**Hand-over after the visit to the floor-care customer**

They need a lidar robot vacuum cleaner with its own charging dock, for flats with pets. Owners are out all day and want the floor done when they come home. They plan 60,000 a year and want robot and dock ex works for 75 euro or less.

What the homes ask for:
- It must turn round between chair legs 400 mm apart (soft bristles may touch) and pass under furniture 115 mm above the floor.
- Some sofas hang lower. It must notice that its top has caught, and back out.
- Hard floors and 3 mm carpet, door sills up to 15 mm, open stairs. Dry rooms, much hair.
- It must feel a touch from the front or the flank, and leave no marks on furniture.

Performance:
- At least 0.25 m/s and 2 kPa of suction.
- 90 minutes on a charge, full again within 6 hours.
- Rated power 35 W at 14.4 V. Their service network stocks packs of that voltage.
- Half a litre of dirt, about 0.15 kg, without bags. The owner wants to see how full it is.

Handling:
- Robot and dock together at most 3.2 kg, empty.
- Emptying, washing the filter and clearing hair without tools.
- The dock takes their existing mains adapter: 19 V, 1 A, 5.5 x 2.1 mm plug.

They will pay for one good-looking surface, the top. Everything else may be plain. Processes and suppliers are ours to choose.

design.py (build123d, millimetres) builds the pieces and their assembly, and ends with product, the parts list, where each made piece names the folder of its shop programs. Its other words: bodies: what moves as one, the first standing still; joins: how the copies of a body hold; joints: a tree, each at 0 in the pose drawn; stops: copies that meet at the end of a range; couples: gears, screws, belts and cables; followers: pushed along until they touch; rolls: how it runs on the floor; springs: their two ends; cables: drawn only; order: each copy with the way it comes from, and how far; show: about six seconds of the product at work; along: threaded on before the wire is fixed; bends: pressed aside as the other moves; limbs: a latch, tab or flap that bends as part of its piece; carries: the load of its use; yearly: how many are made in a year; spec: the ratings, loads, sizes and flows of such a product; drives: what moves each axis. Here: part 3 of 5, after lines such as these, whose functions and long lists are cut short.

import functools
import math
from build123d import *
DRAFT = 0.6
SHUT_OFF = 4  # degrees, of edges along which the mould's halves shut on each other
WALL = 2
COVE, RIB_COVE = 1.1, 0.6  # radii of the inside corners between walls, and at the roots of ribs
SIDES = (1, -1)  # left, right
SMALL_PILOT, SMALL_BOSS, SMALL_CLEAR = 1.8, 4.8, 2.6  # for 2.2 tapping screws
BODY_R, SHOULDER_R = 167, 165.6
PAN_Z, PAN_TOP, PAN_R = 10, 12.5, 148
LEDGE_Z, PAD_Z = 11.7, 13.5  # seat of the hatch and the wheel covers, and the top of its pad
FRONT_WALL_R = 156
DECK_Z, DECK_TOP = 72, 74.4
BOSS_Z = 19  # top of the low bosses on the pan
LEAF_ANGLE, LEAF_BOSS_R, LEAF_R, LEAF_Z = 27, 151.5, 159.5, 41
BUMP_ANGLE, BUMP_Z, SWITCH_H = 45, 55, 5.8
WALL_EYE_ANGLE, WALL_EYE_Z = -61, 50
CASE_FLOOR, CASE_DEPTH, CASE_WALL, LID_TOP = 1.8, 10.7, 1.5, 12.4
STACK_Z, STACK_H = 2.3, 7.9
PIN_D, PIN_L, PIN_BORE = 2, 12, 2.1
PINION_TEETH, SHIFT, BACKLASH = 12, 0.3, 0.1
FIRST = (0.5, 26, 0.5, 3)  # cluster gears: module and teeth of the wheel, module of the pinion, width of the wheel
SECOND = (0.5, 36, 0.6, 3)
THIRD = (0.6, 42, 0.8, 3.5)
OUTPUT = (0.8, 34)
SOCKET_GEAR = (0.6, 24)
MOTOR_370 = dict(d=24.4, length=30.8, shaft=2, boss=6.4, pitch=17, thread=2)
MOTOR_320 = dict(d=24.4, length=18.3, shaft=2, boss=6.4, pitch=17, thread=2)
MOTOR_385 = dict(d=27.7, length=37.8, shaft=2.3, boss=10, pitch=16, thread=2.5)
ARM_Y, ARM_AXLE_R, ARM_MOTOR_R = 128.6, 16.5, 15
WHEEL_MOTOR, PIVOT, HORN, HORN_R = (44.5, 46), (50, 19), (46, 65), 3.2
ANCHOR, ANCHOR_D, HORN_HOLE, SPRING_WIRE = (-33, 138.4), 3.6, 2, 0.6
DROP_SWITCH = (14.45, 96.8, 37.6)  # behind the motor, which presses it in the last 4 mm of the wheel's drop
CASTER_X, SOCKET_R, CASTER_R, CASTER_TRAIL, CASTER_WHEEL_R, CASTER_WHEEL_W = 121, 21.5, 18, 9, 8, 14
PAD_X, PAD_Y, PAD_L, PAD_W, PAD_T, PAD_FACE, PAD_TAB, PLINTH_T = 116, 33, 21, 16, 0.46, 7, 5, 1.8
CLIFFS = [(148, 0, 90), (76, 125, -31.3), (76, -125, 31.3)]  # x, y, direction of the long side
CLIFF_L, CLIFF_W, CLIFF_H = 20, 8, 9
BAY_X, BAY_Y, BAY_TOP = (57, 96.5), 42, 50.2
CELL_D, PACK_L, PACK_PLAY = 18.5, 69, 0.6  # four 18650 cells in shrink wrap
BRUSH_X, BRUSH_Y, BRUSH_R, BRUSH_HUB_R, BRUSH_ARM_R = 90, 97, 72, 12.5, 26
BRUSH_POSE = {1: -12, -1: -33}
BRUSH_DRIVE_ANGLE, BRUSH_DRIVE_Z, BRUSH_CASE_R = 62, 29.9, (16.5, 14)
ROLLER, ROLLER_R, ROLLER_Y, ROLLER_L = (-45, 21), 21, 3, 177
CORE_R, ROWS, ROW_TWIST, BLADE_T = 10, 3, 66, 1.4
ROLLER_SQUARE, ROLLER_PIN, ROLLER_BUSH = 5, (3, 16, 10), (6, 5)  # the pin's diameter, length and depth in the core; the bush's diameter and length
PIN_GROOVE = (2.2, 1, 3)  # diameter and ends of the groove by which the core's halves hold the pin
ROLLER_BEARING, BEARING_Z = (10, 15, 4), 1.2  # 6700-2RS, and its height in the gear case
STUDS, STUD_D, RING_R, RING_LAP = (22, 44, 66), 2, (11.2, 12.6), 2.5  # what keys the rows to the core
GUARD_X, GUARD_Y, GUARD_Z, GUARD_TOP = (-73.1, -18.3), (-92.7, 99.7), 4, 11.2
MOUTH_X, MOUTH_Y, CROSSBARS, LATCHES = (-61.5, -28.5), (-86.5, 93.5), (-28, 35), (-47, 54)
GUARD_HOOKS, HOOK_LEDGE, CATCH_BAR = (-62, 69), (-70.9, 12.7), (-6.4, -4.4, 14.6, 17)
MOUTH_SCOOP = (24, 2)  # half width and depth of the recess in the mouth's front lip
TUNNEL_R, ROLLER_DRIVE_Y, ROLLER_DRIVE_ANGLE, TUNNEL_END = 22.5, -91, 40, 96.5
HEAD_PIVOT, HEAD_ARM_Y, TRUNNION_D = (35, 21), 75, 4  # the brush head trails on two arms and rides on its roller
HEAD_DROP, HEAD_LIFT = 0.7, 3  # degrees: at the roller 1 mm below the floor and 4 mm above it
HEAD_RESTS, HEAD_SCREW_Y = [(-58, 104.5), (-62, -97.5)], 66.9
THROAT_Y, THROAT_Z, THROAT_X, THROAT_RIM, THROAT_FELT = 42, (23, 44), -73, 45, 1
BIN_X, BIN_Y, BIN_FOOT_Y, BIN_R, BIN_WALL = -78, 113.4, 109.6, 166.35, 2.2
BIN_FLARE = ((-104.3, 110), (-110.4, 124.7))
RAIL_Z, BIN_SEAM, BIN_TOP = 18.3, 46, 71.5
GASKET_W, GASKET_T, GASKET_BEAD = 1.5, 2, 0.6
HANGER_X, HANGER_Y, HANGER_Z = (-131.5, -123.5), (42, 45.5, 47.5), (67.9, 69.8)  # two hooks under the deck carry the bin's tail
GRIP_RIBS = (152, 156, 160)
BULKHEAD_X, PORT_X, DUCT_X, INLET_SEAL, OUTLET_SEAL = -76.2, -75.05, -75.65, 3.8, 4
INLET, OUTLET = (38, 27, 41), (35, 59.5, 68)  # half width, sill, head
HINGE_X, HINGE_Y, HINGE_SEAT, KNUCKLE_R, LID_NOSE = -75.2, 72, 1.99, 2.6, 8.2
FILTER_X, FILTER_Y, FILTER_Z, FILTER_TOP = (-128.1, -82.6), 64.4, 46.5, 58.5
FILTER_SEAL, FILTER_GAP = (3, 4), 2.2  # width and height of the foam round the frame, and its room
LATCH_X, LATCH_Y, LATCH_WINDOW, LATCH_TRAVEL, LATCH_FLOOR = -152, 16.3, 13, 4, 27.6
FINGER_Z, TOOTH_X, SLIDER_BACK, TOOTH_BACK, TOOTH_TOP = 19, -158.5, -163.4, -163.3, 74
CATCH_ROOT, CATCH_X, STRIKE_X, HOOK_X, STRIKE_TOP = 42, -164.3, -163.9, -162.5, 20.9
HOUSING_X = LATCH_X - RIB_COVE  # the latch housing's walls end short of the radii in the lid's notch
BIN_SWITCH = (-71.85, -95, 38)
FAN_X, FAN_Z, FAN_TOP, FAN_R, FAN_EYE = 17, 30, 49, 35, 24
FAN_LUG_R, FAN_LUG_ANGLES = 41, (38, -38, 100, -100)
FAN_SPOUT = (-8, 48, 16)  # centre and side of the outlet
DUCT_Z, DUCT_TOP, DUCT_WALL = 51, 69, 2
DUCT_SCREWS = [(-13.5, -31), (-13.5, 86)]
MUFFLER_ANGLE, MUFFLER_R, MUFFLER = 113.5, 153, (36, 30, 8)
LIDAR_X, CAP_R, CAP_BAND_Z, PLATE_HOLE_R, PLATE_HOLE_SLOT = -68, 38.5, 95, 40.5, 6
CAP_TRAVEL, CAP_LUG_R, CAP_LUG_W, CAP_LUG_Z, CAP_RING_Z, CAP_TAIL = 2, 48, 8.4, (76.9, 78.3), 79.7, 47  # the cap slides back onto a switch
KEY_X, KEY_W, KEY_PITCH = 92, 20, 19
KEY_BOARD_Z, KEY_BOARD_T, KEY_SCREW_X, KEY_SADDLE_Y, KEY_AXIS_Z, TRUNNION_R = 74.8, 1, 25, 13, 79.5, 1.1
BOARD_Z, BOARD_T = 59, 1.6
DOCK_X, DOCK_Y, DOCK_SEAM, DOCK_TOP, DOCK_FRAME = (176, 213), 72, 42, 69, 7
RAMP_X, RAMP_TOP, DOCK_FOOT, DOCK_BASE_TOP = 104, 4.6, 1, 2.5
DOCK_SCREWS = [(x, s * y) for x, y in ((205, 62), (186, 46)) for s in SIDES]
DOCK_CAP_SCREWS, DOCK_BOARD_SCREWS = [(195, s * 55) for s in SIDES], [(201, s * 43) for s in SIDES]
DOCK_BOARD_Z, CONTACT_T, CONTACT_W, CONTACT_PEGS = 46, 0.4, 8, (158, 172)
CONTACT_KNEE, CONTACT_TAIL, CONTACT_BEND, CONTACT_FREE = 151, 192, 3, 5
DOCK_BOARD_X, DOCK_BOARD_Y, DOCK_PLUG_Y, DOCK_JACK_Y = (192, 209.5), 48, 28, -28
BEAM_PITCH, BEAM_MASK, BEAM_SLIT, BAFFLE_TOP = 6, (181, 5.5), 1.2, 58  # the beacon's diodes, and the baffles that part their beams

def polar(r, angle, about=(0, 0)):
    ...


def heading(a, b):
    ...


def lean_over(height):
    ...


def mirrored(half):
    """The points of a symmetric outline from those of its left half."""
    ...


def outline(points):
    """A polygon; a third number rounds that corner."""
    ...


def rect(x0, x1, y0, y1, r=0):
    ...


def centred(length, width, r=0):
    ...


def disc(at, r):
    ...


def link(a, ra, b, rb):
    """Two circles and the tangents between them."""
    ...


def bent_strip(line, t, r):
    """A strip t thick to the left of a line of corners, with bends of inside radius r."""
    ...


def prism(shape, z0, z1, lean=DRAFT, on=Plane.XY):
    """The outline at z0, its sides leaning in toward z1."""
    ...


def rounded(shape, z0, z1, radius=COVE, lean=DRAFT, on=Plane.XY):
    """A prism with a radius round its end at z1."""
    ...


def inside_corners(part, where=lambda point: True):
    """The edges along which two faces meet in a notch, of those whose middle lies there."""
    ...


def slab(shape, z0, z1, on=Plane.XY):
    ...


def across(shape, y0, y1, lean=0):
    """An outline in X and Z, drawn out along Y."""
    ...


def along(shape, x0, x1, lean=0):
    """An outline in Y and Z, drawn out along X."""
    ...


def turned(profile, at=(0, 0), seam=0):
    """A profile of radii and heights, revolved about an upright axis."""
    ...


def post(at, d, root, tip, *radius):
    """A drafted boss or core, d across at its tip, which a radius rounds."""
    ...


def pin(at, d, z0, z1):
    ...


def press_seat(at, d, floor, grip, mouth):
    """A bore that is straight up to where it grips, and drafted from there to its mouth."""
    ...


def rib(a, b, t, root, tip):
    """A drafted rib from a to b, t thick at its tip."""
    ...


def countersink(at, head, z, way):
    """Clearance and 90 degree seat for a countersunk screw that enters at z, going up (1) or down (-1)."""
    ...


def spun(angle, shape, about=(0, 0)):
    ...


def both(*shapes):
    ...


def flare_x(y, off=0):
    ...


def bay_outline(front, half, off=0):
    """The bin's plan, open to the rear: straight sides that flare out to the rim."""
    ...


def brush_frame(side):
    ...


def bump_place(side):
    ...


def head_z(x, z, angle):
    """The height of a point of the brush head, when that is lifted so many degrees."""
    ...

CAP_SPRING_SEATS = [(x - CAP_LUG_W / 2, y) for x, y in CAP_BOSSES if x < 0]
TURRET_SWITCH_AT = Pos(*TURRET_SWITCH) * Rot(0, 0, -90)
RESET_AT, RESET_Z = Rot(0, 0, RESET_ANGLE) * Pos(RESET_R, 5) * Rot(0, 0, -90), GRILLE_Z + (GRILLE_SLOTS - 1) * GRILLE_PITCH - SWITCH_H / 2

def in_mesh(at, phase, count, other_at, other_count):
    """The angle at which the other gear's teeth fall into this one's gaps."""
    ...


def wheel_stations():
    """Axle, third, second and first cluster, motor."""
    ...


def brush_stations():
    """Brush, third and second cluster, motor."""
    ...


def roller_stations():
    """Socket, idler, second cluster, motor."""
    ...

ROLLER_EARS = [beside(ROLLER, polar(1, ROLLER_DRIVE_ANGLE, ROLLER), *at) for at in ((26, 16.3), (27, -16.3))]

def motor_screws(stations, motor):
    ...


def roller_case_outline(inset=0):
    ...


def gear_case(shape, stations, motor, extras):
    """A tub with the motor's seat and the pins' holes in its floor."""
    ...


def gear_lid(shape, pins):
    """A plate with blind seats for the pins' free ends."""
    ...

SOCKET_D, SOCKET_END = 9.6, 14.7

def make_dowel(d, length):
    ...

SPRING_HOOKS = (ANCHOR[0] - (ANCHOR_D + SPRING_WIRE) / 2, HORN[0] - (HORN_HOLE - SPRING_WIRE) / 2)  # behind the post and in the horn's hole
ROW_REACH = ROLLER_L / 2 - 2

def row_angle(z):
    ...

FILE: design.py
def stud_places():
    """Along a row; x points out of the core."""
    return [Pos(0, 0, s * z) * Rot(0, 0, row_angle(z)) for z in STUDS for s in SIDES]


def stud_holes():
    return [Rot(0, 0, k * 180 / ROWS) * place for k in (-1, 0, 1) for place in stud_places()]


def make_roller_pin():
    d, low, high = PIN_GROOVE
    with BuildPart() as stub:
        add(make_dowel(*ROLLER_PIN[:2]))
        add(slab(disc((0, 0), d) - disc((0, 0), d / 2), low, high), mode=Mode.SUBTRACT)
    return stub.part


def make_roller_shell(drilled=True):
    """One half of the hollow core, on the +x side of its seam; pegs and sockets set the halves to each other."""
    pin_d, _, pin_depth = ROLLER_PIN
    half = ROLLER_L / 2
    with BuildPart() as shell:
        add(turned([(0, -half), (4, -half), (CORE_R, -half + 0.5), (CORE_R, half - 0.5), (4, half), (0, half)], seam=180))
        add(prism(centred(ROLLER_SQUARE, ROLLER_SQUARE, 0.6), -half, -half - 6, 3))
        groove_d, low, high = PIN_GROOVE[0], *[half - pin_depth + z for z in PIN_GROOVE[1:]]
        bays = [(-half + 2.4, -31), (-29.4, 29.4), (31, low + 0.05), (high - 0.05, half - 2.4)]
        add([turned([(0, a), (CORE_R - WALL, a + 0.3, WALL / 2), (CORE_R - WALL, b - 0.3, WALL / 2), (0, b)], seam=180) for a, b in bays], mode=Mode.SUBTRACT)
        add([pin((0, 0), groove_d - 0.04, low - 1, high + 1), pin((0, 0), pin_d - 0.04, half - 3, half + 1)], mode=Mode.SUBTRACT)
        add(slab(rect(-20, 0, -20, 20), -100, 100), mode=Mode.SUBTRACT)
        add([along(disc((y, z), 2), CORE_R, 0, DRAFT) & slab(disc((0, 0), CORE_R - 1), -half, half) for y in (-4, 4) for z in (-60, 60)])
        add([along(disc((4, z), 0.9), -2, 0.5) for z in (-60, 60)])
        add([along(disc((-4, z), 0.95), -1, 4) for z in (-60, 60)], mode=Mode.SUBTRACT)
        if drilled:
            add([place * along(disc((0, 0), STUD_D / 2), CORE_R - WALL - 0.5, CORE_R + 1) for place in stud_holes()], mode=Mode.SUBTRACT)
    return shell.part


def in_vee(section, reach):
    """A section that winds one way from the middle to each end."""
    arm = Solid.extrude_linear_with_rotation(spun(-ROW_TWIST / 2, section).face(), (0, 0, 0), (0, 0, reach), ROW_TWIST)
    return arm + arm.mirror(Plane.XY)


def foot_section(half_angle, top):
    with BuildSketch() as sketch:
        with BuildLine():
            ThreePointArc(polar(CORE_R, -half_angle), (CORE_R, 0), polar(CORE_R, half_angle))
            Polyline(polar(CORE_R, half_angle), *top, polar(CORE_R, -half_angle))
        make_face()
    return sketch.sketch


def studs():
    """They pass through the core's wall and swell behind it."""
    r, back = STUD_D / 2 - 0.02, CORE_R - WALL - 0.1
    stud = Rot(0, 90, 0) * turned([(0, back - 1.2), (r - 0.3, back - 1.2), (r + 0.25, back - 0.2), (r, back), (r, CORE_R + 0.5), (0, CORE_R + 0.5)])
    return [place * stud for place in stud_places()]


def ring_room():
    """What the end rings take from a row."""
    return [slab(disc((0, 0), 30) - disc((0, 0), RING_R[0]), s * (ROW_REACH - RING_LAP - 0.2), s * 100) for s in SIDES]


def make_roller_ring():
    """Laps over the rows' ends, so that hair can't work under them."""
    end, (inner, outer) = ROLLER_L / 2 - 0.5 - ROW_REACH + RING_LAP, RING_R
    with BuildPart() as ring:
        add(turned([(inner + 0.3, 0), (outer, 0), (outer - 0.05, end), (CORE_R + 0.1, end), (CORE_R + 0.1, RING_LAP + 0.1), (inner, RING_LAP + 0.1), (inner, 0.3)]))
    return ring.part


def make_roller_blade():
    t = BLADE_T / 2
    with BuildPart() as blade:
        add(in_vee(foot_section(14, [(CORE_R + 0.8, 2.4), (CORE_R + 1.3, t), (ROLLER_R, t - 0.15), (ROLLER_R, 0.15 - t), (CORE_R + 1.3, -t), (CORE_R + 0.8, -2.4)]), ROW_REACH))
        add([slab(disc((0, 0), 30) - disc((0, 0), 14), s * 31.5 - 3, s * 31.5 + 3) for s in SIDES], mode=Mode.SUBTRACT)  # clears the guard's bars
        add(ring_room(), mode=Mode.SUBTRACT)
        add(studs())
    return blade.part


def make_bristle_row():
    with BuildPart() as row:
        add(in_vee(foot_section(13, [(CORE_R + 1.3, 2.2), (CORE_R + 1.3, -2.2)]), ROW_REACH))
        stations = [s * z for s in SIDES for z in [*(2.4 + 4.9 * k for k in range(6)), *(36.5 + 4.5 * k for k in range(11))]]
        add([Pos(0, 0, z) * Rot(0, 0, row_angle(z)) * along(centred(2.2, 2.8), CORE_R + 0.8, ROLLER_R, -4) for z in stations])
        add(ring_room(), mode=Mode.SUBTRACT)
        add(studs())
    return row.part


def make_roller_cap():
    """Holds the bush of the roller's free end: flange inside the housing's wall, square in its slot."""
    with BuildPart() as cap:
        add([pin((0, 0), 17, 0, 1.6), prism(centred(11.65, 11.65, 2), 1.6, 7)])
        add([pin((0, 0), ROLLER_BUSH[0] - 0.06, -1, ROLLER_BUSH[1]), pin((0, 0), ROLLER_PIN[0] + 1, 0, 5.6)], mode=Mode.SUBTRACT)
    return cap.part


def tunnel(off, y0, y1):
    """The roller housing's arch, so far outside its bore."""
    x, z = ROLLER
    r = TUNNEL_R + off
    flare = lean_over(z - 5) * (-1 if off else 1)
    section = (disc(ROLLER, r) & rect(x - 30, x + 30, z, z + 30)) + outline([(x - r, z), (x - r - flare, 5), (x + r + flare, 5), (x + r, z)])
    return across(section, y0, y1)


def throat_core():
    return along(rect(-THROAT_Y + WALL, THROAT_Y - WALL, THROAT_Z[0] + WALL - 0.2, THROAT_Z[1] - WALL + 0.2, 3), THROAT_X - 1, ROLLER[0] - 2, DRAFT)


def cap_pad():
    """The end wall leans round the slot of the bearing cap, where the mould's halves shut."""
    x, z = ROLLER
    return prism(rect(x - 8, x + 8, TUNNEL_END - 1.5, TUNNEL_END + 0.5), z, z + 7, SHUT_OFF)


def head_arm():
    """The left one: a tee from the housing's front wall to the trunnion."""
    (x, z), y, wall = HEAD_PIVOT, HEAD_ARM_Y, ROLLER[0] + TUNNEL_R + 0.5
    return [slab(outline([(wall, y - 4.5), (x - 14, y - 3), (x - 7, y), (x - 14, y + 3), (wall, y + 4.5)]), z - 1.8, z), rib((wall, y), (x - 6, y), 1.9, z, z - 5.5),
            across(link((x - 7, z - 1.5), 1.5, HEAD_PIVOT, TRUNNION_D / 2), y - 1, y + 1), across(disc(HEAD_PIVOT, TRUNNION_D / 2), HEAD_SCREW_Y + SMALL_BOSS / 2 + 0.4, y)]


def stirrup(y):
    """Plan of the frame round one of the guard's latches, which hooks over its bar."""
    return rect(ROLLER[0] + TUNNEL_R + 0.5, CATCH_BAR[1], y - 10.4, y + 10.4) - rect(-30, CATCH_BAR[0], y - 8, y + 8)


def make_roller_housing():
    """Arch, throat to the bin, end plate for the gear case, arms, and the catches of the guard."""
    x, z = ROLLER
    plan = rect(-90, 0, -110, TUNNEL_END)
    ends = prism(plan, z, 60) + prism(plan, z, GUARD_TOP)
    plate = outline([(x, z), (-10.2, z), (-10.4, 28, 3), (ROLLER_EARS[0][0] + 4, ROLLER_EARS[0][1] + 4, 3), (ROLLER_EARS[0][0] - 4, ROLLER_EARS[0][1] + 4, 3), (ROLLER_EARS[0][0] - 6, 40)])
    lugs = [spun(heading(root, at), rect(-math.dist(root, at) - 3.8, 3.8, -3.8, 3.8, 1.6), at) for at, root in zip(HEAD_RESTS, [(-58, 94), (-62, -88)])]
    ahead = slab(rect(THROAT_X, 0, -60, 60), 0, 60)
    rim_top = 2 * DUCT_Z - head_z(THROAT_X, DUCT_Z, HEAD_LIFT)  # meets the duct when the head is up
    with BuildPart() as housing:
        add(tunnel(WALL, ROLLER_DRIVE_Y, 100) & ends)
        add([across(plate, ROLLER_DRIVE_Y, -80) & prism(rect(-90, 0, -100, ROLLER_DRIVE_Y + 2.4), z, 60), prism(rect(THROAT_X - 5, x, -THROAT_Y, THROAT_Y), *THROAT_Z) & ahead,
             prism(rect(THROAT_X - 5, THROAT_X + 1.7, -THROAT_RIM, THROAT_RIM), z, rim_top) & ahead, *[slab(lug, BOSS_Z, z) for lug in lugs], *both(*head_arm()),
             *[slab(stirrup(y), *CATCH_BAR[2:]) for y in LATCHES], *[slab(rect(HOOK_LEDGE[0], x - TUNNEL_R - 0.5, y - 7, y + 7), GUARD_TOP, HOOK_LEDGE[1]) for y in GUARD_HOOKS]])
        add(cap_pad())
        add(tunnel(0, -100, 100) & prism(rect(-90, 0, ROLLER_DRIVE_Y + 1.9, TUNNEL_END - 1.9), 5, 50), mode=Mode.SUBTRACT)
        fillet(inside_corners(housing.part, lambda p: abs(p.X - x) < TUNNEL_R + 0.2 and p.Z < z + TUNNEL_R + 0.1 and ROLLER_DRIVE_Y + 1 < p.Y < TUNNEL_END - 1 and abs(p.Y) > HEAD_ARM_Y), WALL / 2)  # at the end walls
        add([throat_core(), across(outline([(x - 6.15, 5), (x + 6.15, 5), (x + 5.92, z + 5.95), (x - 5.92, z + 5.95)]), 90, 110)], mode=Mode.SUBTRACT)
        add([across(disc(ROLLER, SOCKET_D / 2 + 0.6), -95, -85), *[across(disc(at, SMALL_CLEAR / 2), -95, -87) for at in ROLLER_EARS]], mode=Mode.SUBTRACT)
    return housing.part


def make_roller_case():
    _, seat, width = ROLLER_BEARING
    with BuildPart() as case:
        add(gear_case(roller_case_outline, roller_stations(), MOTOR_385, [post(at, 4.8, CASE_DEPTH, 0) for at in ROLLER_EARS]))
        add(slab(rect(-70, 30, 0, 80), -2, 0), mode=Mode.SUBTRACT)  # lies flat on the housing's end plate
        add(pin(ROLLER, seat + 2.6, 1, BEARING_Z + width))
        add([pin(ROLLER, seat - 2, -1, 3), press_seat(ROLLER, seat - 0.09, BEARING_Z, BEARING_Z + width - 0.6, BEARING_Z + width + 0.5)], mode=Mode.SUBTRACT)
        add([*[pin(at, SMALL_PILOT, *span) for at in ROLLER_EARS for span in ((-1, 4.65), (5.25, 12))], *[post(at, 1.2, 6, 4) for at in ROLLER_EARS]], mode=Mode.SUBTRACT)
    return case.part


def make_roller_lid():
    with BuildPart() as lid:
        add([gear_lid(roller_case_outline() + [disc(at, 2.9) for at in ROLLER_EARS], roller_stations()[1:-1]), pin(ROLLER, 7, STACK_Z + STACK_H + 0.15, LID_TOP)])
        add([pin(ROLLER, 4.15, 9, 14), *[countersink(at, 3.8, LID_TOP, -1) for at in ROLLER_EARS]], mode=Mode.SUBTRACT)
    return lid.part


LATCH_LOOP = [(-20.45, GUARD_TOP), (-20.25, 26, 3), (-6.75, 26, 3), (-6.6, 19.6), (-5.6, 17.6), (-5.6, 17.1), (-6.6, 17.1), (-6.7, GUARD_TOP)]

def latch_plan(y):
    return prism(rect(-25, 0, y - 7.6, y + 7.6), GUARD_TOP, 30, SHUT_OFF)


SQUEEGEE_SLOT, SQUEEGEE_DEPTH = (MOUTH_X[0] - 3.4, MOUTH_X[0] - 2), 2.2


def make_brush_guard():
    (x0, x1), (y0, y1), (ledge_x, ledge_z) = GUARD_X, GUARD_Y, HOOK_LEDGE
    floor, (half, depth) = GUARD_Z + 1.8, MOUTH_SCOOP
    with BuildPart() as guard:
        add(across(outline([(x1 + 1, GUARD_TOP), (x1 + 1, 9.2), (x1 - 4.7, GUARD_Z, 2), (x0 + 6.5, GUARD_Z, 2), (x0 - 1, 9.5), (x0 - 1, GUARD_TOP)]), -100, 110) & prism(rect(x0, x1, y0, y1, 2.8), GUARD_TOP, 0))
        bed = GUARD_Z + SQUEEGEE_DEPTH + 1.4
        room = across(outline([(-22.1, 12), (-22.3, 8), (-25, floor), (-62.1, floor), (-62.3, bed), (-67.7, bed), (-67.9, 12)]), -100, 110) & prism(rect(-80, 0, -89, 96), 12, 0)
        scoop = outline([(MOUTH_X[1] - 1, ROLLER_Y - half - 3), (MOUTH_X[1] + depth, ROLLER_Y - half), (MOUTH_X[1] + depth, ROLLER_Y + half), (MOUTH_X[1] - 1, ROLLER_Y + half + 3)])
        mouth = rect(*MOUTH_X, *MOUTH_Y, 1) + scoop - [rect(-70, -20, y - 1, y + 1) for y in CROSSBARS]
        cored = rect(-71.4, -69.5, -86, 93) - [rect(-80, -60, y - 7, y + 7) for y in GUARD_HOOKS]
        add([room, slab(mouth, 0, floor + 0.5), slab(cored, 9.4, 12), slab(rect(*SQUEEGEE_SLOT, *MOUTH_Y), 0, GUARD_Z + SQUEEGEE_DEPTH)], mode=Mode.SUBTRACT)
        add(slab(rect(MOUTH_X[1] + depth + 0.8, MOUTH_X[1] + depth + 1.6, *MOUTH_Y), 0, GUARD_Z + 0.4), mode=Mode.SUBTRACT)  # seam ahead of the mouth's lip
        add(prism(rect(ROLLER[0] - 5, ROLLER[0] + 5, 96.2, 99), GUARD_TOP, ROLLER[1] - 5.95))  # holds the bearing cap up
        loop = outline(LATCH_LOOP) - outline([(x1, GUARD_TOP), (x1 + 0.15, 24.3, 1.5), (-8.45, 24.3, 1.5), (-8.3, GUARD_TOP)])
        add([across(loop, y - 9, y + 9) & latch_plan(y) for y in LATCHES])
        add([prism(rect(-8.3, -6.7, y - 7.6, y + 7.6), GUARD_TOP, PAN_Z) for y in LATCHES])  # finger tabs, flush with the pan
        hook = outline([(x0 + 0.3, GUARD_TOP), (ledge_x - 0.3, GUARD_TOP), (ledge_x - 0.3, ledge_z + 0.1), (ledge_x + 0.8, ledge_z + 0.1), (ledge_x + 0.8, ledge_z + 0.6), (ledge_x - 0.3, ledge_z + 2), (x0 + 0.4, ledge_z + 2)])
        add([across(hook, y - 6, y + 6) for y in GUARD_HOOKS])  # rear hooks
    return guard.part


SQUEEGEE = [(SQUEEGEE_SLOT[0], GUARD_Z + SQUEEGEE_DEPTH), (SQUEEGEE_SLOT[0], GUARD_Z), (MOUTH_X[0] - 4, GUARD_Z), (MOUTH_X[0] - 4, GUARD_Z - 0.8), (MOUTH_X[0] - 2, GUARD_Z - 0.8),
            (MOUTH_X[0] - 4, 0), (MOUTH_X[0] - 3, 0), (MOUTH_X[0], GUARD_Z), (SQUEEGEE_SLOT[1], GUARD_Z), (SQUEEGEE_SLOT[1], GUARD_Z + SQUEEGEE_DEPTH)]


def make_squeegee():
    """A trailing lip, keyed into the guard by its tongue."""
    with BuildPart() as lip:
        add(across(outline(SQUEEGEE), *MOUTH_Y))
    return lip.part


# ---- Bin
def latch_notch(inset=0):
    return rect(-200, LATCH_X + 0.3 + inset, -LATCH_Y - 0.3 - inset, LATCH_Y + 0.3 + inset)


def in_latch_notch(point):
    return point.X < LATCH_X + 1 and abs(point.Y) < LATCH_Y + 1


def bin_plan(inset=0, notched=True):
    """Plan at the seam."""
    plan = bay_outline(BIN_X - inset, BIN_Y - inset, -0.45 - 1.08 * inset) & disc((0, 0), BIN_R - inset)
    return plan - latch_notch(inset) if notched else plan


def latch_pocket():
    """The tub's notch; the catch hooks under the edge of its floor."""
    return prism(latch_notch(), BIN_SEAM, FINGER_Z) - slab(rect(STRIKE_X, 0, -30, 30), 0, STRIKE_TOP)


def finger_recess(k=0):
    return prism(outline(mirrored([(-144 + k, 36 + k, 5), (-170, 48 + k)])), 5, FINGER_Z + k)


def port_core(port, lean_from):
    half, sill, head = port
    return along(rect(-half, half, sill, head, 3), BIN_X + 1, lean_from)


def knuckle(y0, y1, way):
    """A hinge eye with its web down to the tub (-1) or up to the lid (1)."""
    eye = disc((HINGE_X, BIN_SEAM), KNUCKLE_R) + outline([(HINGE_X, BIN_SEAM), (HINGE_X + 1.6, BIN_SEAM + way * 2), (BIN_X - 0.8, BIN_SEAM + way * 7), (BIN_X - 0.8, BIN_SEAM + way * 0.4), (HINGE_X - 2, BIN_SEAM + way * 0.4)])
    return across(eye, y0, y1) & (prism(rect(-90, -60, y0, y1), BIN_SEAM, 60) + prism(rect(-90, -60, y0, y1), BIN_SEAM, 30))


def make_bin_tub():
    t = BIN_WALL
    dish = lambda k, bend=(), rim=(): turned([(0, 10.5 + k), (146, 10.5 + k, *bend), (164 - k / 2, 15 + k, *rim), (167 - k, 19 + k / 2), (170, 50), (0, 50)])
    rebate = lambda k: outline([(-50, BIN_FOOT_Y - k - 0.2), (-50, 130), *[(flare_x(y, -1.4 - 1.08 * k), y) for y in (130, BIN_FOOT_Y - k - 0.2)]])  # rides on the rail
    with BuildPart() as tub:
        add(prism(bin_plan(notched=False), BIN_SEAM, 5) & dish(0))
        add([*both(rounded(rebate(0), 0, RAIL_Z, RIB_COVE)), finger_recess(), latch_pocket()], mode=Mode.SUBTRACT)
        add(((prism(bin_plan(t), BIN_SEAM, 5) - both(prism(rebate(t), 0, RAIL_Z + t))) & dish(t, [12], [1.5])) - finger_recess(t), mode=Mode.SUBTRACT)
        fillet(inside_corners(tub.part, lambda p: min(abs(p.Z - FINGER_Z), abs(p.Z - FINGER_Z - t)) < 0.05 or p.Z > LATCH_FLOOR and p.X < TOOTH_X), COVE)  # over and under the finger recess
        fillet(inside_corners(tub.part, lambda p: p.Z < RAIL_Z - 1.3 and (abs(p.Y) < 43 or p.X > BIN_FLARE[0][0]) or p.Z > FINGER_Z and p.X > BIN_FLARE[0][0]), COVE)  # floor and front
        fillet(inside_corners(tub.part, lambda p: p.Z > LATCH_FLOOR and abs(p.Y) > BIN_FOOT_Y), COVE)  # flared ends
        fillet(inside_corners(tub.part, lambda p: p.Z > STRIKE_TOP - 0.1 and in_latch_notch(p)), RIB_COVE)
        add(slab(gasket_plan(-0.4), BIN_SEAM - 0.5, BIN_SEAM + GASKET_BEAD))
        add([spun(s * 154.3, rib((158, 0), (165.4, 0), 1, 15, BIN_SEAM - 1)) & dish(1) for s in SIDES])
        fillet(inside_corners(tub.part, lambda p: LATCH_FLOOR < p.Z < CATCH_ROOT and p.X < FILTER_X[0]), RIB_COVE)
        grips = [turned([(r - 0.6, FINGER_Z + 0.5), (r - 0.4, FINGER_Z - 0.8), (r + 0.4, FINGER_Z - 0.8), (r + 0.6, FINGER_Z + 0.5)]) for r in GRIP_RIBS]
        add(both(*[grip & slab(rect(-170, -140, LATCH_Y + 3, 35), 0, 30) for grip in grips]))
        add(both(*[knuckle(HINGE_Y + a, HINGE_Y + b, -1) for a, b in ((-10, -5), (5, 10))]))
        add([port_core(INLET, BIN_X - 3.2), *[across(disc((HINGE_X, BIN_SEAM), HINGE_SEAT / 2), s * (HINGE_Y - 11), s * 90) for s in SIDES]], mode=Mode.SUBTRACT)
    return tub.part


def lid_skin():
    return prism(bay_outline(BIN_X, BIN_Y, -0.45) & disc((0, 0), BIN_R), BIN_SEAM, BIN_TOP) & turned([(0, 40), (BIN_R + 0.2, 40), (BIN_R - 0.1, BIN_SEAM), (SHOULDER_R, BIN_TOP + 1), (0, BIN_TOP + 1)])


def gasket_plan(gap=0):
    return bin_plan(0.9 - gap) - bin_plan(0.9 + GASKET_W + gap)


def make_bin_gasket():
    """A foam strip that is laid round the lid's rim; the tub's bead presses into it."""
    with BuildPart() as gasket:
        add(slab(gasket_plan(), BIN_SEAM, BIN_SEAM + GASKET_T))
    return gasket.part


def filter_outline(gap=0):
    return rect(FILTER_X[0] - gap, FILTER_X[1] + gap, -FILTER_Y - gap, FILTER_Y + gap, 1 + gap)


def hanger_track(front):
    """The left groove in the lid's top: its lip runs on the deck's hook, and it widens toward its mouth."""
    (y0, y1, y2), (z0, z1) = HANGER_Y, HANGER_Z
    section = outline([(y0 - 0.7, z0 - 0.6, RIB_COVE), (y2 + 0.8, z0 - 0.6, RIB_COVE), (y2 + 0.8, BIN_TOP + 1), (y1 - 0.5, BIN_TOP + 1), (y1 - 0.5, z1 + 0.05), (y0 - 0.7, z1 + 0.05, RIB_COVE)])
    return along(section, HANGER_X[0] - 1.5, front, -DRAFT)


def make_bin_lid():
    t, under = BIN_WALL, BIN_TOP - BIN_WALL
    (x0, x1), y = FILTER_X, FILTER_Y
    with BuildPart() as lid:
        add(lid_skin())
        filter_box = prism(rect(x0 - FILTER_GAP - 1.6, BIN_X - 0.5, -y - FILTER_GAP - 1.6, y + FILTER_GAP + 1.6), BIN_TOP, BIN_SEAM - 1)
        add([prism(bin_plan(t + 0.1), BIN_SEAM, under) - filter_box, prism(filter_outline(FILTER_GAP), BIN_SEAM, under), prism(latch_notch(), BIN_SEAM, under)], mode=Mode.SUBTRACT)
        add(both(prism(rect(HANGER_X[0] - 3.5, BIN_X - 0.5, HANGER_Y[0] - 3, HANGER_Y[2] + 3.1), under + 0.5, HANGER_Z[0] - 2.9)))
        fillet(inside_corners(lid.part, lambda p: not in_latch_notch(p)), COVE)
        fillet(inside_corners(lid.part, in_latch_notch), RIB_COVE)
        add(slab(gasket_plan(0.05), BIN_SEAM - 1, BIN_SEAM + GASKET_T), mode=Mode.SUBTRACT)
        add([rib((x, s * (y + FILTER_GAP)), (x, s * (y - 3)), 1.1, under + 0.5, FILTER_TOP) for s in SIDES for x in (x0 + 8, x1 - 8)])  # the filter's stops
        add(both(rib((sum(FILTER_X) / 2 - 6, y - 10), (sum(FILTER_X) / 2 + 6, y - 10), 1.1, under + 0.5, FILTER_TOP + 0.3)))  # they meet the grips of a filter that is upside down
        add(both(hanger_track(BIN_X + 2)), mode=Mode.SUBTRACT)
        nose = lambda: prism(rect(HINGE_X, HINGE_X + LID_NOSE, HINGE_Y - 4.5, HINGE_Y + 4.5), BIN_SEAM, BIN_SEAM + 2.9)
        add(both(knuckle(HINGE_Y - 4.8, HINGE_Y + 4.8, 1), nose()))
        add([port_core(OUTLET, BIN_X - 3.2), *[across(disc((HINGE_X, BIN_SEAM), PIN_BORE / 2), s * (HINGE_Y - 6), s * 90) for s in SIDES], slab(rect(TOOTH_BACK - 0.2, TOOTH_X + 0.1, -6.3, 6.3), under - 1, 75)], mode=Mode.SUBTRACT)
    return lid.part


def latch_room():
    """Its rebate along the walls' tops tapers, where the mould's halves shut."""
    under = BIN_TOP - BIN_WALL
    return along(rect(-LATCH_Y + 1.5, LATCH_Y - 1.5, CATCH_ROOT - 1, under - 0.3), LATCH_X, -163.7, DRAFT) + along(rect(-LATCH_Y + 0.75, LATCH_Y - 0.75, under - 1.5, 80), LATCH_X, -163.7, SHUT_OFF)


def spring_fin(z0, z1):
    """Stands in the end coil of the latch's spring."""
    return slab(Pos(TOOTH_X, 0) * centred(6.4, 1.2), z0, z1)


def make_latch_housing():
    """Open toward the bin. Its outer wall runs on down as the lid's catch, and carries the spring's seat."""
    under = BIN_TOP - BIN_WALL
    skin = turned([(0, 10), (BIN_R - 0.3, 10), (BIN_R, BIN_SEAM), (SHOULDER_R, 75), (0, 75)])
    hook = outline([(CATCH_X - 0.5, FINGER_Z), (HOOK_X, FINGER_Z), (HOOK_X, FINGER_Z - 0.5), (CATCH_X, FINGER_Z - 2.4), (CATCH_X - 0.5, FINGER_Z - 2.4)])
    with BuildPart() as housing:
        add(along(outline([(-LATCH_Y, CATCH_ROOT), (LATCH_Y, CATCH_ROOT), (LATCH_Y, under, RIB_COVE + 0.1), (-LATCH_Y, under, RIB_COVE + 0.1)]), HOUSING_X, -170, DRAFT))
        add([latch_room(), along(rect(-LATCH_WINDOW, LATCH_WINDOW, BIN_SEAM, 80), -160, -170)], mode=Mode.SUBTRACT)
        add([along(rect(-LATCH_Y + 0.3, LATCH_Y - 0.3, FINGER_Z - 2.4, CATCH_ROOT + 1), CATCH_X, -170), across(hook, -10, 10)])
        add([along(rect(-5, 5, LATCH_FLOOR - 1.7, LATCH_FLOOR + 0.06), CATCH_X - 0.5, LATCH_X - 2, DRAFT), spring_fin(LATCH_FLOOR - 0.5, LATCH_FLOOR + 2)])
        add(skin, mode=Mode.INTERSECT)
    return housing.part


def make_bin_latch():
    under, half = BIN_TOP - BIN_WALL - 0.1, LATCH_Y - 1.8
    with BuildPart() as latch:
        add([along(rect(-half, half, BIN_SEAM, under), TOOTH_X, x, DRAFT) for x in (LATCH_X - 0.5, SLIDER_BACK)])
        add([rounded(rect(-half + 1.5, half - 1.5, BIN_SEAM + 1.6, under - 1.5, 1), LATCH_X, -158.2, 0.8, on=Plane.YZ),
             rounded(rect(-LATCH_WINDOW + 1, LATCH_WINDOW - 1, BIN_SEAM + 7, under - 1.5, 1), -164, -160, 0.8, on=Plane.YZ),
             rounded(rect(-LATCH_WINDOW + 2, LATCH_WINDOW - 2, BIN_SEAM + 1.7, BIN_SEAM + 5.5, 1), -157, -161.8, 0.8, on=Plane.YZ)], mode=Mode.SUBTRACT)
        add(along(rect(-LATCH_WINDOW + 0.3, LATCH_WINDOW - 0.3, BIN_SEAM + LATCH_TRAVEL, BIN_SEAM + 7, 0.6), -163, -166, DRAFT))  # finger ledge
        add(across(outline([(TOOTH_BACK, under - 0.5), (TOOTH_X, under - 0.5), (TOOTH_X, BIN_TOP), (TOOTH_BACK + 1, TOOTH_TOP), (TOOTH_BACK, TOOTH_TOP)]), -6, 6))  # tooth
        add(spring_fin(BIN_SEAM - 2, BIN_SEAM + 0.5))
    return latch.part


def make_filter_frame():
    (x0, x1), y = FILTER_X, FILTER_Y
    cell_x, cell_y = (x1 - x0 - 3.6 - 1.8) / 2, (2 * y - 3.6 - 3 * 1.8) / 4
    with BuildPart() as frame:
        add(prism(filter_outline(0.04), FILTER_TOP, FILTER_Z))
        add(prism(rect(x0 + 1.3, x1 - 1.3, -y + 1.3, y - 1.3), FILTER_TOP, FILTER_Z + 1.5), mode=Mode.SUBTRACT)
        with BuildSketch(Plane.XY.offset(FILTER_Z)):
            with Locations(((x0 + x1) / 2, 0)):
                with GridLocations(cell_x + 1.8, cell_y + 1.8, 2, 4):
                    RectangleRounded(cell_x, cell_y, 0.5)
        extrude(amount=2, mode=Mode.SUBTRACT)
        add(both(rib(((x0 + x1) / 2, y - 16), ((x0 + x1) / 2, y - 4), 1.2, FILTER_Z + 0.5, FILTER_Z - 6)))  # to pull it out by
    return frame.part


FILTER_SIZE = (FILTER_X[1] - FILTER_X[0] - 2.9, 2 * FILTER_Y - 2.9)


def make_pre_filter():
    with BuildPart() as foam:
        with BuildSketch():
            RectangleRounded(*FILTER_SIZE, 1)
        extrude(amount=3)
    return foam.part


def make_epa_filter():
    (depth, width), high, pleats = FILTER_SIZE, FILTER_TOP - FILTER_Z - 4.5, 24
    zigzag = [(-width / 2 + 0.5 + k * (width - 1) / (2 * pleats), 0.2 + (high - 1.6) * (k % 2)) for k in range(2 * pleats + 1)]
    with BuildPart() as pack:
        add(prism(centred(depth + 0.34, width + 0.34), high, 0) - slab(centred(depth - 2, width - 2), -1, high + 1))  # its edge band is a push fit in the frame
        add(slab(rect(-depth / 2 + 0.2, -depth / 2 + 0.8, -8, 8), high - 1, high + 5))  # pull tab
        add(along(outline([*zigzag, *[(y, z + 1.1) for y, z in reversed(zigzag)]]), -depth / 2 + 0.5, depth / 2 - 0.5))
    return pack.part


def make_foam_frame(outer, inner, thickness=3):
    with BuildPart() as seal:
        with BuildSketch():
            add(outer)
            add(inner, mode=Mode.SUBTRACT)
        extrude(amount=thickness)
    return seal.part


def make_filter_seal():
    return make_foam_frame(filter_outline(FILTER_SEAL[0]), filter_outline(), FILTER_SEAL[1])


def make_inlet_seal():
    half, sill, head = INLET
    return make_foam_frame(rect(-THROAT_Y - 3.5, THROAT_Y + 3.5, THROAT_Z[0] - 2.5, BIN_SEAM - 0.5, 2), rect(-half, half, sill, head, 3), INLET_SEAL)


def make_throat_seal():
    low, high = THROAT_Z
    return make_foam_frame(rect(-THROAT_RIM, THROAT_RIM, ROLLER[1], high + 1, 1), rect(-THROAT_Y + WALL, THROAT_Y - WALL, low + WALL, high - WALL, 3), THROAT_FELT)


def make_outlet_seal():
    half, sill, head = OUTLET
    return make_foam_frame(rect(-half - 5, half + 5, DUCT_Z - 1, BIN_TOP - 0.2, 2), rect(-half, half, sill, head, 3), OUTLET_SEAL)


def make_fan_seal():
    return make_foam_frame(disc((0, 0), FAN_EYE / 2 + 4), disc((0, 0), FAN_EYE / 2))


def make_spout_seal():
    return make_foam_frame(centred(FAN_SPOUT[2] + 7, FAN_SPOUT[2] + 7, 2), centred(FAN_SPOUT[2], FAN_SPOUT[2], 1))


def make_inlet_flap():
    half, sill, _ = INLET
    with BuildPart() as flap:
        with BuildSketch():
            add(rect(-half - 2, half + 2, sill - 2, BIN_SEAM - 1.2, 2))
        extrude(amount=0.5)
    return flap.part


def make_muffler():
    with BuildPart() as foam:
        with BuildSketch():
            RectangleRounded(*MUFFLER[:2], 1)
        extrude(amount=MUFFLER[2])
    return foam.part


# ---- Fan and ducts
def scroll(inset):
    x, y, side = FAN_SPOUT
    x -= FAN_X
    start, end, wall = 29 - inset, FAN_R - inset, 2 - inset
    with BuildSketch() as sketch:
        with BuildLine():
            spiral = Spline(*[polar(start + (end - start) * k / 10, 120 - 30 * k) for k in range(11)])
            Polyline(spiral @ 1, (-end, y + side / 2 + wall), (x + side / 2 + wall, y + side / 2 + wall), (x + side / 2 + wall, 26), spiral @ 0)
        make_face()
    return sketch.sketch


def make_fan_housing():
    """The bought blower's fixed part: scroll, turned-up outlet, lugs and motor."""
    x, y, side = FAN_SPOUT
    with BuildPart() as fan:
        add([slab(scroll(0), FAN_Z, FAN_TOP), *[spun(a, slab(link((24, 0), 4.6, (FAN_LUG_R, 0), 4.6), FAN_Z, FAN_Z + 2.5)) for a in FAN_LUG_ANGLES],
             turned([(0, 16), (14, 16, 1.5), (14, 27), (22, 27), (22, FAN_Z), (0, FAN_Z)]), slab(rect(14, 21, -5, 5), 22, 27)])
        add([slab(scroll(1.6), FAN_Z + 1.6, FAN_TOP - 1.6), pin((0, 0), FAN_EYE, FAN_TOP - 3, FAN_TOP + 1), slab(rect(x - FAN_X - side / 2, x - FAN_X + side / 2, y - side / 2, y + side / 2), FAN_TOP - 3, FAN_TOP + 1),
             pin((0, 0), 3.05, 20, 35), *[pin(polar(FAN_LUG_R, a), 6, 25, FAN_Z + 3) for a in FAN_LUG_ANGLES]], mode=Mode.SUBTRACT)
    return fan.part


def make_fan_impeller():
    with BuildPart() as impeller:
        add([turned([(0, 20.1), (1.5, 20.1), (1.5, FAN_Z + 2.2), (26, FAN_Z + 2.2), (26, FAN_Z + 3.4), (6, FAN_Z + 3.4), (2.5, FAN_Z + 9), (0, FAN_Z + 9)]),
             turned([(12.5, FAN_TOP - 2.1), (13.5, FAN_TOP - 2.1), (26, FAN_Z + 11), (26, FAN_Z + 10), (12.5, FAN_TOP - 3.4)])])
        with BuildSketch(Plane.XY.offset(FAN_Z + 3)) as blade:
            with BuildLine():
                ThreePointArc(polar(12.6, 0), polar(19, 42), polar(25.8, 74))
                Line(polar(25.8, 74), polar(25.8, 79))
                ThreePointArc(polar(25.8, 79), polar(18.2, 44), polar(12.6, 9))
                Line(polar(12.6, 9), polar(12.6, 0))
            make_face()
        vane = extrude(amount=14, mode=Mode.PRIVATE) & turned([(0, FAN_Z), (27, FAN_Z), (27, FAN_Z + 10), (12.5, FAN_TOP - 2.8), (0, FAN_TOP - 2.8)])
        add([spun(k * 360 / 7, vane) for k in range(7)])
    return impeller.part


def make_fan_mount():
    with BuildPart() as bush:
        add(turned([(1.4, 0), (4.2, 0), (4.2, 2), (3.15, 2), (3.15, 5.5), (2.6, 6), (1.4, 6)]))
    return bush.part


def intake_outline(inset=0):
    reach = 5 * bool(inset)
    return outline(mirrored([(DUCT_X - reach, 38 - inset), (-64, 38 - inset), (FAN_X + 3, 18.7 - inset)])) + disc((FAN_X, 0), 19.2 - inset)


def exhaust_outline(inset=0):
    k = inset
    return outline([(4 - k, 36 + k), (4 - k, 62 - k / 2, 6), (-48 - k, 96 - k / 2, 8), (-48 - k, 126 + 4 * k), (-72 + k, 126 + 4 * k), (-72 + k, 83 + k / 2, 14), (-20 + k, 49 + k / 2), (-20 + k, 36 + k)])


DUCT_WEB = [(-53, 30), (-36, 26), (-36, 66), (-53, 78)]


def make_duct_tray():
    """Two channels: from the bin to the fan's eye, and from its outlet to the left grille."""
    x, y, side = FAN_SPOUT
    floor = DUCT_Z + DUCT_WALL
    with BuildPart() as tray:
        add([prism(intake_outline(), DUCT_Z, DUCT_TOP), prism(exhaust_outline(), DUCT_Z, DUCT_TOP)])
        add([slab(outline(DUCT_WEB), DUCT_Z, floor), *[slab(link(at, 4, root, 6), DUCT_Z, floor) for at, root in zip(DUCT_SCREWS, ((-13.5, -20), (-24, 70)))]])
        add(prism(rect(DUCT_X, DUCT_X + 1.4, -INLET[0], INLET[0]), DUCT_Z, INLET[2]))  # closes the port's wall above the throat
        add([prism(intake_outline(DUCT_WALL), DUCT_TOP, floor), prism(exhaust_outline(DUCT_WALL), DUCT_TOP, floor)], mode=Mode.SUBTRACT)
        fillet(inside_corners(tray.part, lambda p: DUCT_Z - 0.1 < p.Z < floor + 0.1 or abs(p.Y - y + side / 2) < 2), COVE)
        add([pin((FAN_X, 0), FAN_EYE, 45, 55), slab(rect(x - side / 2, x + side / 2, y - side / 2, y + side / 2, 1), 45, 55), *[pin(at, SMALL_CLEAR, 45, 55) for at in DUCT_SCREWS]], mode=Mode.SUBTRACT)
    return tray.part


def make_duct_lid():
    with BuildPart() as lid:
        add(slab(intake_outline() + exhaust_outline() + rect(-16, -4, 15, 40), DUCT_TOP, DUCT_TOP + DUCT_WALL))
        add([pin(at, 2.4, DUCT_TOP - 1.5, DUCT_TOP + 0.5) for at in ((-70, 34.6), (-70, -34.6), (FAN_X + 15.8, 0), (-51.4, 120), (-68.6, 120))])  # pegs that set it in the channels
        add([pin((x, 0), 4, DUCT_TOP + 1, DECK_Z) for x in (FAN_X, THROAT_X + 3)])  # they bear on the deck: against the seals, and against the lifted brush head
    return lid.part


# ---- Dock
def ramp_profile(back):
    return outline([(RAMP_X - 1, DOCK_FOOT), (RAMP_X - 1, 2.5), (124, RAMP_TOP), (DOCK_X[0] + back, RAMP_TOP, 11), (DOCK_X[0] + back + 0.5, DOCK_SEAM), (220, DOCK_SEAM), (220, DOCK_FOOT)])


def dock_room(gap=0):
    return rect(134 + gap, DOCK_X[1] - WALL - gap, -DOCK_Y + WALL + gap, DOCK_Y - WALL - gap, 3)


def make_dock_body():
    with BuildPart() as dock:
        add(across(ramp_profile(0), -80, 80) & prism(rect(RAMP_X, DOCK_X[1], -DOCK_Y, DOCK_Y, 5), DOCK_FOOT, 50))
        add(prism(rect(160, 180, -DOCK_Y + DOCK_FRAME, DOCK_Y - DOCK_FRAME), 50, RAMP_TOP) - across(ramp_profile(1.5), -80, 80), mode=Mode.SUBTRACT)
        hollow = outline([(100, 0), (100, 3), (DOCK_X[0] + 3.3, 3, 12), (DOCK_X[0] + 3.8, DOCK_SEAM - WALL), (220, DOCK_SEAM - WALL), (220, 0)])
        add(across(hollow, -80, 80) & prism(dock_room(), 0, 50), mode=Mode.SUBTRACT)
        fillet(inside_corners(dock.part, lambda p: p.X > DOCK_X[0] + 3 or abs(p.Y) > DOCK_Y - 3 or p.Z < 3.1), WALL / 2)
        add([*[post(at, 4.4, DOCK_SEAM - 1, DOCK_BASE_TOP) for at in DOCK_SCREWS], *[post(at, SMALL_BOSS, DOCK_SEAM - 1, DOCK_BOARD_Z) for at in DOCK_BOARD_SCREWS]])
        add([slab(rect(x - 1, x + 1, s * PAD_Y - 5, s * PAD_Y + 5), DOCK_BASE_TOP + CONTACT_T, 3.5) for x in (CONTACT_PEGS[0] - 4, CONTACT_PEGS[1] - 4) for s in SIDES])  # hold the contacts down
        x, y = BEAM_MASK  # a slit for the middle beam, and edges that end the side beams on the centre line
        add(both(rib((x, BEAM_SLIT / 2), (x, y), 1.2, DOCK_SEAM - 0.5, BAFFLE_TOP), rib((x, BEAM_PITCH / 2), (DOCK_BOARD_X[0] - 0.5, BEAM_PITCH / 2), 1.1, DOCK_SEAM - 0.5, BAFFLE_TOP)))
        add(slab(rect(DOCK_X[1] - 1.2, 220, -80, 80), DOCK_SEAM - 1.5, DOCK_SEAM + 1), mode=Mode.SUBTRACT)  # groove along the seam at the back
        add(prism(rect(DOCK_X[1] - 4, DOCK_X[1] - WALL + 0.5, -4.5, 4.5), 0, DOCK_BASE_TOP + 0.3), mode=Mode.SUBTRACT)  # room for the stub of the base's gate
        add([prism(outline([(100, -20), (131, -14, 6), (131, 14, 6), (100, 20)]), 10, 0),  # leads the caster in
             *[prism(rect(107.5, CONTACT_KNEE + 1, s * PAD_Y - 5, s * PAD_Y + 5, 1), 10, 0) for s in SIDES], slab(rect(182, 190, DOCK_PLUG_Y - 4, DOCK_PLUG_Y + 4, 1), 38, 44),
             *[post(at, SMALL_PILOT - 0.1, 0, 10) for at in DOCK_SCREWS], *[post(at, 2, DOCK_SEAM + 1, 23.5) for at in DOCK_SCREWS],
             *[pin(at, SMALL_CLEAR, 38, 44) for at in DOCK_CAP_SCREWS], *[pin(at, SMALL_PILOT, 38, 47) for at in DOCK_BOARD_SCREWS]], mode=Mode.SUBTRACT)
    return dock.part


def dock_cap_skin():
    with BuildPart() as cap:
        add(prism(outline(mirrored([(DOCK_X[1] - 0.45, DOCK_Y - 0.45, 4.6), (DOCK_X[0] + 0.5, DOCK_Y - 0.45, 3)])), DOCK_SEAM, DOCK_TOP))
        fillet(cap.faces().sort_by(Axis.Z)[-1].edges(), 2)
    return cap.part


def dock_panel_core():
    return along(outline([(-DOCK_Y + DOCK_FRAME, 35), (DOCK_Y - DOCK_FRAME, 35), (DOCK_Y - DOCK_FRAME, DOCK_TOP - 4, 2), (-DOCK_Y + DOCK_FRAME, DOCK_TOP - 4, 2)]), 140, DOCK_X[0] + 2)


def dock_jack_core():
    """The opening for the supply's plug."""
    return prism(rect(205, DOCK_X[1] + 1, DOCK_JACK_Y - 7.4, DOCK_JACK_Y + 7.4), 40, 59.5, SHUT_OFF)


def make_dock_cap():
    with BuildPart() as cap:
        add(dock_cap_skin())
        add([rounded(rect(DOCK_X[0] + 3.6, DOCK_X[1] - 2.4, -DOCK_Y + 2.4, DOCK_Y - 2.4, 2.5), DOCK_SEAM, DOCK_TOP - WALL), dock_panel_core(), dock_jack_core()], mode=Mode.SUBTRACT)
        add([post(at, SMALL_BOSS, DOCK_TOP - 1, DOCK_SEAM) for at in DOCK_CAP_SCREWS])
        fillet(inside_corners(cap.part, lambda p: p.Z > DOCK_TOP - WALL - 0.1), RIB_COVE)
        add([post(at, SMALL_PILOT - 0.25, 40, 60) for at in DOCK_CAP_SCREWS], mode=Mode.SUBTRACT)
    return cap.part


def make_dock_base():
    with BuildPart() as base:
        add(slab(dock_room(0.25), DOCK_FOOT, DOCK_BASE_TOP))
        add([pin((x, s * PAD_Y), 1.85, DOCK_BASE_TOP - 0.5, 2.95) for x in CONTACT_PEGS for s in SIDES])
        add([*[countersink(at, 3.8, DOCK_FOOT, 1) for at in DOCK_SCREWS], *[pin(at, 6, 0, 4) for at in DOCK_CAP_SCREWS]], mode=Mode.SUBTRACT)
    return base.part


CONTACT_RISE, CONTACT_FALL, CONTACT_TOE = 7, 30, 8


def contact_line():
    """Corners of the contact's underside, from its tail to its toe."""
    rounding = CONTACT_BEND * (math.cos(math.radians(CONTACT_FALL - CONTACT_RISE) / 2) / math.cos(math.radians(CONTACT_FALL + CONTACT_RISE) / 2) - 1)
    crown = PAD_FACE - CONTACT_T - DOCK_BASE_TOP + 0.04 + rounding
    apex = (CONTACT_KNEE - crown / math.tan(math.radians(CONTACT_RISE)), crown)
    return [(CONTACT_TAIL, 0), (CONTACT_KNEE, 0), apex, polar(CONTACT_TOE, 180 + CONTACT_FALL, apex)]


def make_dock_contact():
    with BuildPart() as contact:
        add(across(bent_strip(contact_line()[::-1], CONTACT_T, CONTACT_BEND), -CONTACT_W / 2, CONTACT_W / 2))
        add([pin((x, 0), 2, -1, 1) for x in (*CONTACT_PEGS, CONTACT_TAIL - 4)], mode=Mode.SUBTRACT)
    return contact.part


def make_dock_board():
    with BuildPart() as board:
        with BuildSketch():
            add(rect(*DOCK_BOARD_X, -DOCK_BOARD_Y, DOCK_BOARD_Y, 2))
            with Locations(*DOCK_BOARD_SCREWS):
                Circle(SMALL_CLEAR / 2, mode=Mode.SUBTRACT)
        extrude(amount=BOARD_T)
    return board.part


def make_dock_socket():
    """The bought barrel socket: its mouth lies at x = 0, its underside on the board."""
    with BuildPart() as jack:
        add(slab(rect(-14.2, 0, -4.5, 4.5), 0, 11))
        add(along(disc((0, 6.5), 3.2), -9.5, 1), mode=Mode.SUBTRACT)
        add(along(disc((0, 6.5), 1), -10, -0.5))
    return jack.part


def make_dock_foot():
    with BuildPart() as foot:
        Cylinder(5, DOCK_FOOT, align=(Align.CENTER, Align.CENTER, Align.MIN))
    return foot.part


# ---- Screws: the origin is where the head bears, the shank points to -z
def make_screw(d, length, head, high, countersunk=False, pointed=True, flange=0):
    r = d / 2
    tip = [(0, -length), (0.2 * r, -length), (r, 0.8 * d - length)] if pointed else [(0, -length), (0.76 * r, -length), (r, 0.12 * d - length)]
    top = [(r, r - head / 2), (head / 2, 0), (0, 0)] if countersunk else [(r, 0), (head / 2, 0), (head / 2, 0.55 * high), (0.33 * head, high), (0, high)]
    crown = 0 if countersunk else high
    with BuildPart() as screw:
        add(turned([*tip, *top]))
        if flange:
            add(pin((0, 0), flange, 0, 0.5))
        add([spun(a, across(outline([(-0.28 * head, crown + 0.01), (0.28 * head, crown + 0.01), (0.05 * head, crown - 0.24 * head), (-0.05 * head, crown - 0.24 * head)]), -0.06 * head, 0.06 * head)) for a in (0, 90)], mode=Mode.SUBTRACT)
    return screw.part


# ---- Places
UP, DOWN, AHEAD, BACK, LEFT, RIGHT = (0, 0, 1), (0, 0, -1), (1, 0, 0), (-1, 0, 0), (0, 1, 0), (0, -1, 0)
OVER = Rot(180, 0, 0)
STACK_TOP = STACK_Z + STACK_H
LEVER_PIVOT, LEVER_PRESSED, LEVER_STROKE = (-5.4, 5.3), 8.5, 10.5

class Gearbox:
    """A gear case in the robot: its frame, the stations of its train and the teeth that meet between them."""

    def __init__(self, frame, stations, pairs, motor, hand=1, pose=0):
        self.frame, self.stations, self.pairs, self.motor, self.hand = frame, stations, pairs, motor, hand
        self.phases = [pose]
        for a, b, (wheel, pinion) in zip(stations, stations[1:], pairs):
            self.phases.append(in_mesh(a, self.phases[-1], wheel, b, pinion))

    def at(self, point, z, angle=0, over=False):
        return self.frame * Pos(*point, self.hand * z) * Rot(0, 0, angle) * (OVER if over != (self.hand < 0) else Location())

    def gear(self, k, wheel_high=False):
        return self.at(self.stations[k], STACK_TOP if wheel_high else STACK_Z, self.phases[k], wheel_high)

    def can(self):
        return self.at(self.stations[-1], 0, heading(self.stations[-1], self.stations[-2]) + 90)

    def pins(self):
        return [self.at(point, 0) for point in self.stations[1:-1]]

    def screws(self):
        return [self.at(point, CASE_FLOOR) for point in motor_screws(self.stations, self.motor)]

    def way(self, sense=1):
        """The direction from the motor to the lid."""
        return [round(c) for c in self.at((0, 0), sense).position - self.frame.position]


STAGES = [(gear[1], PINION_TEETH) for gear in (OUTPUT, THIRD, SECOND, FIRST)]
ARMS = [Gearbox(Pos(0, s * ARM_Y) * Rot(90, 0, 0), wheel_stations(), STAGES, MOTOR_370, -s) for s in SIDES]
BRUSHES = [Gearbox(brush_frame(s), brush_stations(), STAGES[:3], MOTOR_320, pose=-s * BRUSH_DRIVE_ANGLE - BRUSH_POSE[s]) for s in SIDES]
ROLLER_BOX = Gearbox(Pos(0, ROLLER_DRIVE_Y) * Rot(90, 0, 0), roller_stations(), [(SOCKET_GEAR[1], THIRD[1]), *STAGES[1:3]], MOTOR_385)
ROLLER_AT = Pos(ROLLER[0], ROLLER_Y, ROLLER[1]) * Rot(-90, 0, 0)
HUBS = [Pos(BRUSH_X, s * BRUSH_Y) * Rot(0, 0, BRUSH_POSE[s]) for s in SIDES]
LIDAR_AT, FAN_AT, CASTER_AT = Pos(LIDAR_X, 0), Pos(FAN_X, 0), Pos(CASTER_X, 0)
CASTER_AXLE = CASTER_AT * Pos(-CASTER_TRAIL, 0, CASTER_WHEEL_R) * Rot(90, 0, 0)
KEYS_AT = [Pos(KEY_X + s * KEY_PITCH / 2, 0, KEY_BOARD_Z + KEY_BOARD_T) for s in SIDES]
CLIFF_CUPS = [Pos(x, y, PAN_TOP - 0.5) * Rot(0, 0, a) for x, y, a in CLIFFS]
SENSORS = [*[cup * Pos(0, 0, 1.1) for cup in CLIFF_CUPS], Rot(0, 0, WALL_EYE_ANGLE) * Pos(FRONT_WALL_R + 2, 0, WALL_EYE_Z + (CLIFF_W - 2.5) / 2) * Rot(0, -90, 0) * Rot(0, 0, 90)]
DROP_SWITCHES = [Pos(DROP_SWITCH[0], s * DROP_SWITCH[1], DROP_SWITCH[2] + SWITCH_H * (s > 0)) * Rot(180 * (s > 0), 0, 0) * Rot(0, 0, -90) for s in SIDES]
SWITCHES = [*[bump_place(s) * Pos(0, 0, BUMP_Z) for s in SIDES], *DROP_SWITCHES, Pos(*BIN_SWITCH) * Rot(0, 0, 90), TURRET_SWITCH_AT * Pos(0, 0, DECK_TOP), RESET_AT * Pos(0, 0, RESET_Z)]
SWITCH_NAMES, SWITCH_POSES = ["left bump", "right bump", "left drop", "right drop", "bin", "turret", "reset"], [0, 0, 0, 0, LEVER_PRESSED, 0, 0]
LEVERS = [place * Pos(*LEVER_PIVOT) * Rot(0, 0, -pose) for place, pose in zip(SWITCHES, SWITCH_POSES)]
LEAVES = [Rot(0, 0, s * LEAF_ANGLE) * Pos(LEAF_BOSS_R, 0, LEAF_Z) for s in SIDES]
WHEEL_SPRINGS = [Pos(SPRING_HOOKS[0], s * ANCHOR[1], HORN[1]) * Rot(0, 90, 0) for s in SIDES]
LATCH_SPRING_AT = Pos(TOOTH_X, 0, LATCH_FLOOR)
CAP_SPRINGS = [LIDAR_AT * Pos(*at, sum(CAP_LUG_Z) / 2) * Rot(0, -90, 0) for at in CAP_SPRING_SEATS]
ROLLER_CAP_AT, ROLLER_BEARING_AT = ROLLER_AT * Pos(0, 0, ROLLER_L / 2 + 0.8), ROLLER_BOX.at(ROLLER, BEARING_Z)
FILTER_MID = sum(FILTER_X) / 2
BATTERY_AT = Pos(sum(BAY_X) / 2, 0, LEDGE_Z + CELL_D)


def on_bin_face(way, out=0):
    """Things in Y and Z, on the front of the tub (-1) or the lid (1)."""
    return Pos(BIN_X, 0, BIN_SEAM) * Rot(0, -way * DRAFT, 0) * Pos(out, 0, -BIN_SEAM) * Location(Plane.YZ)


def down_into(points, z):
    return [Pos(*at, z) for at in points]


def up_into(points, z):
    return [Pos(*at, z) * OVER for at in points]


def on_both_sides(points):
    return [(x, s * y) for s in SIDES for x, y in points]
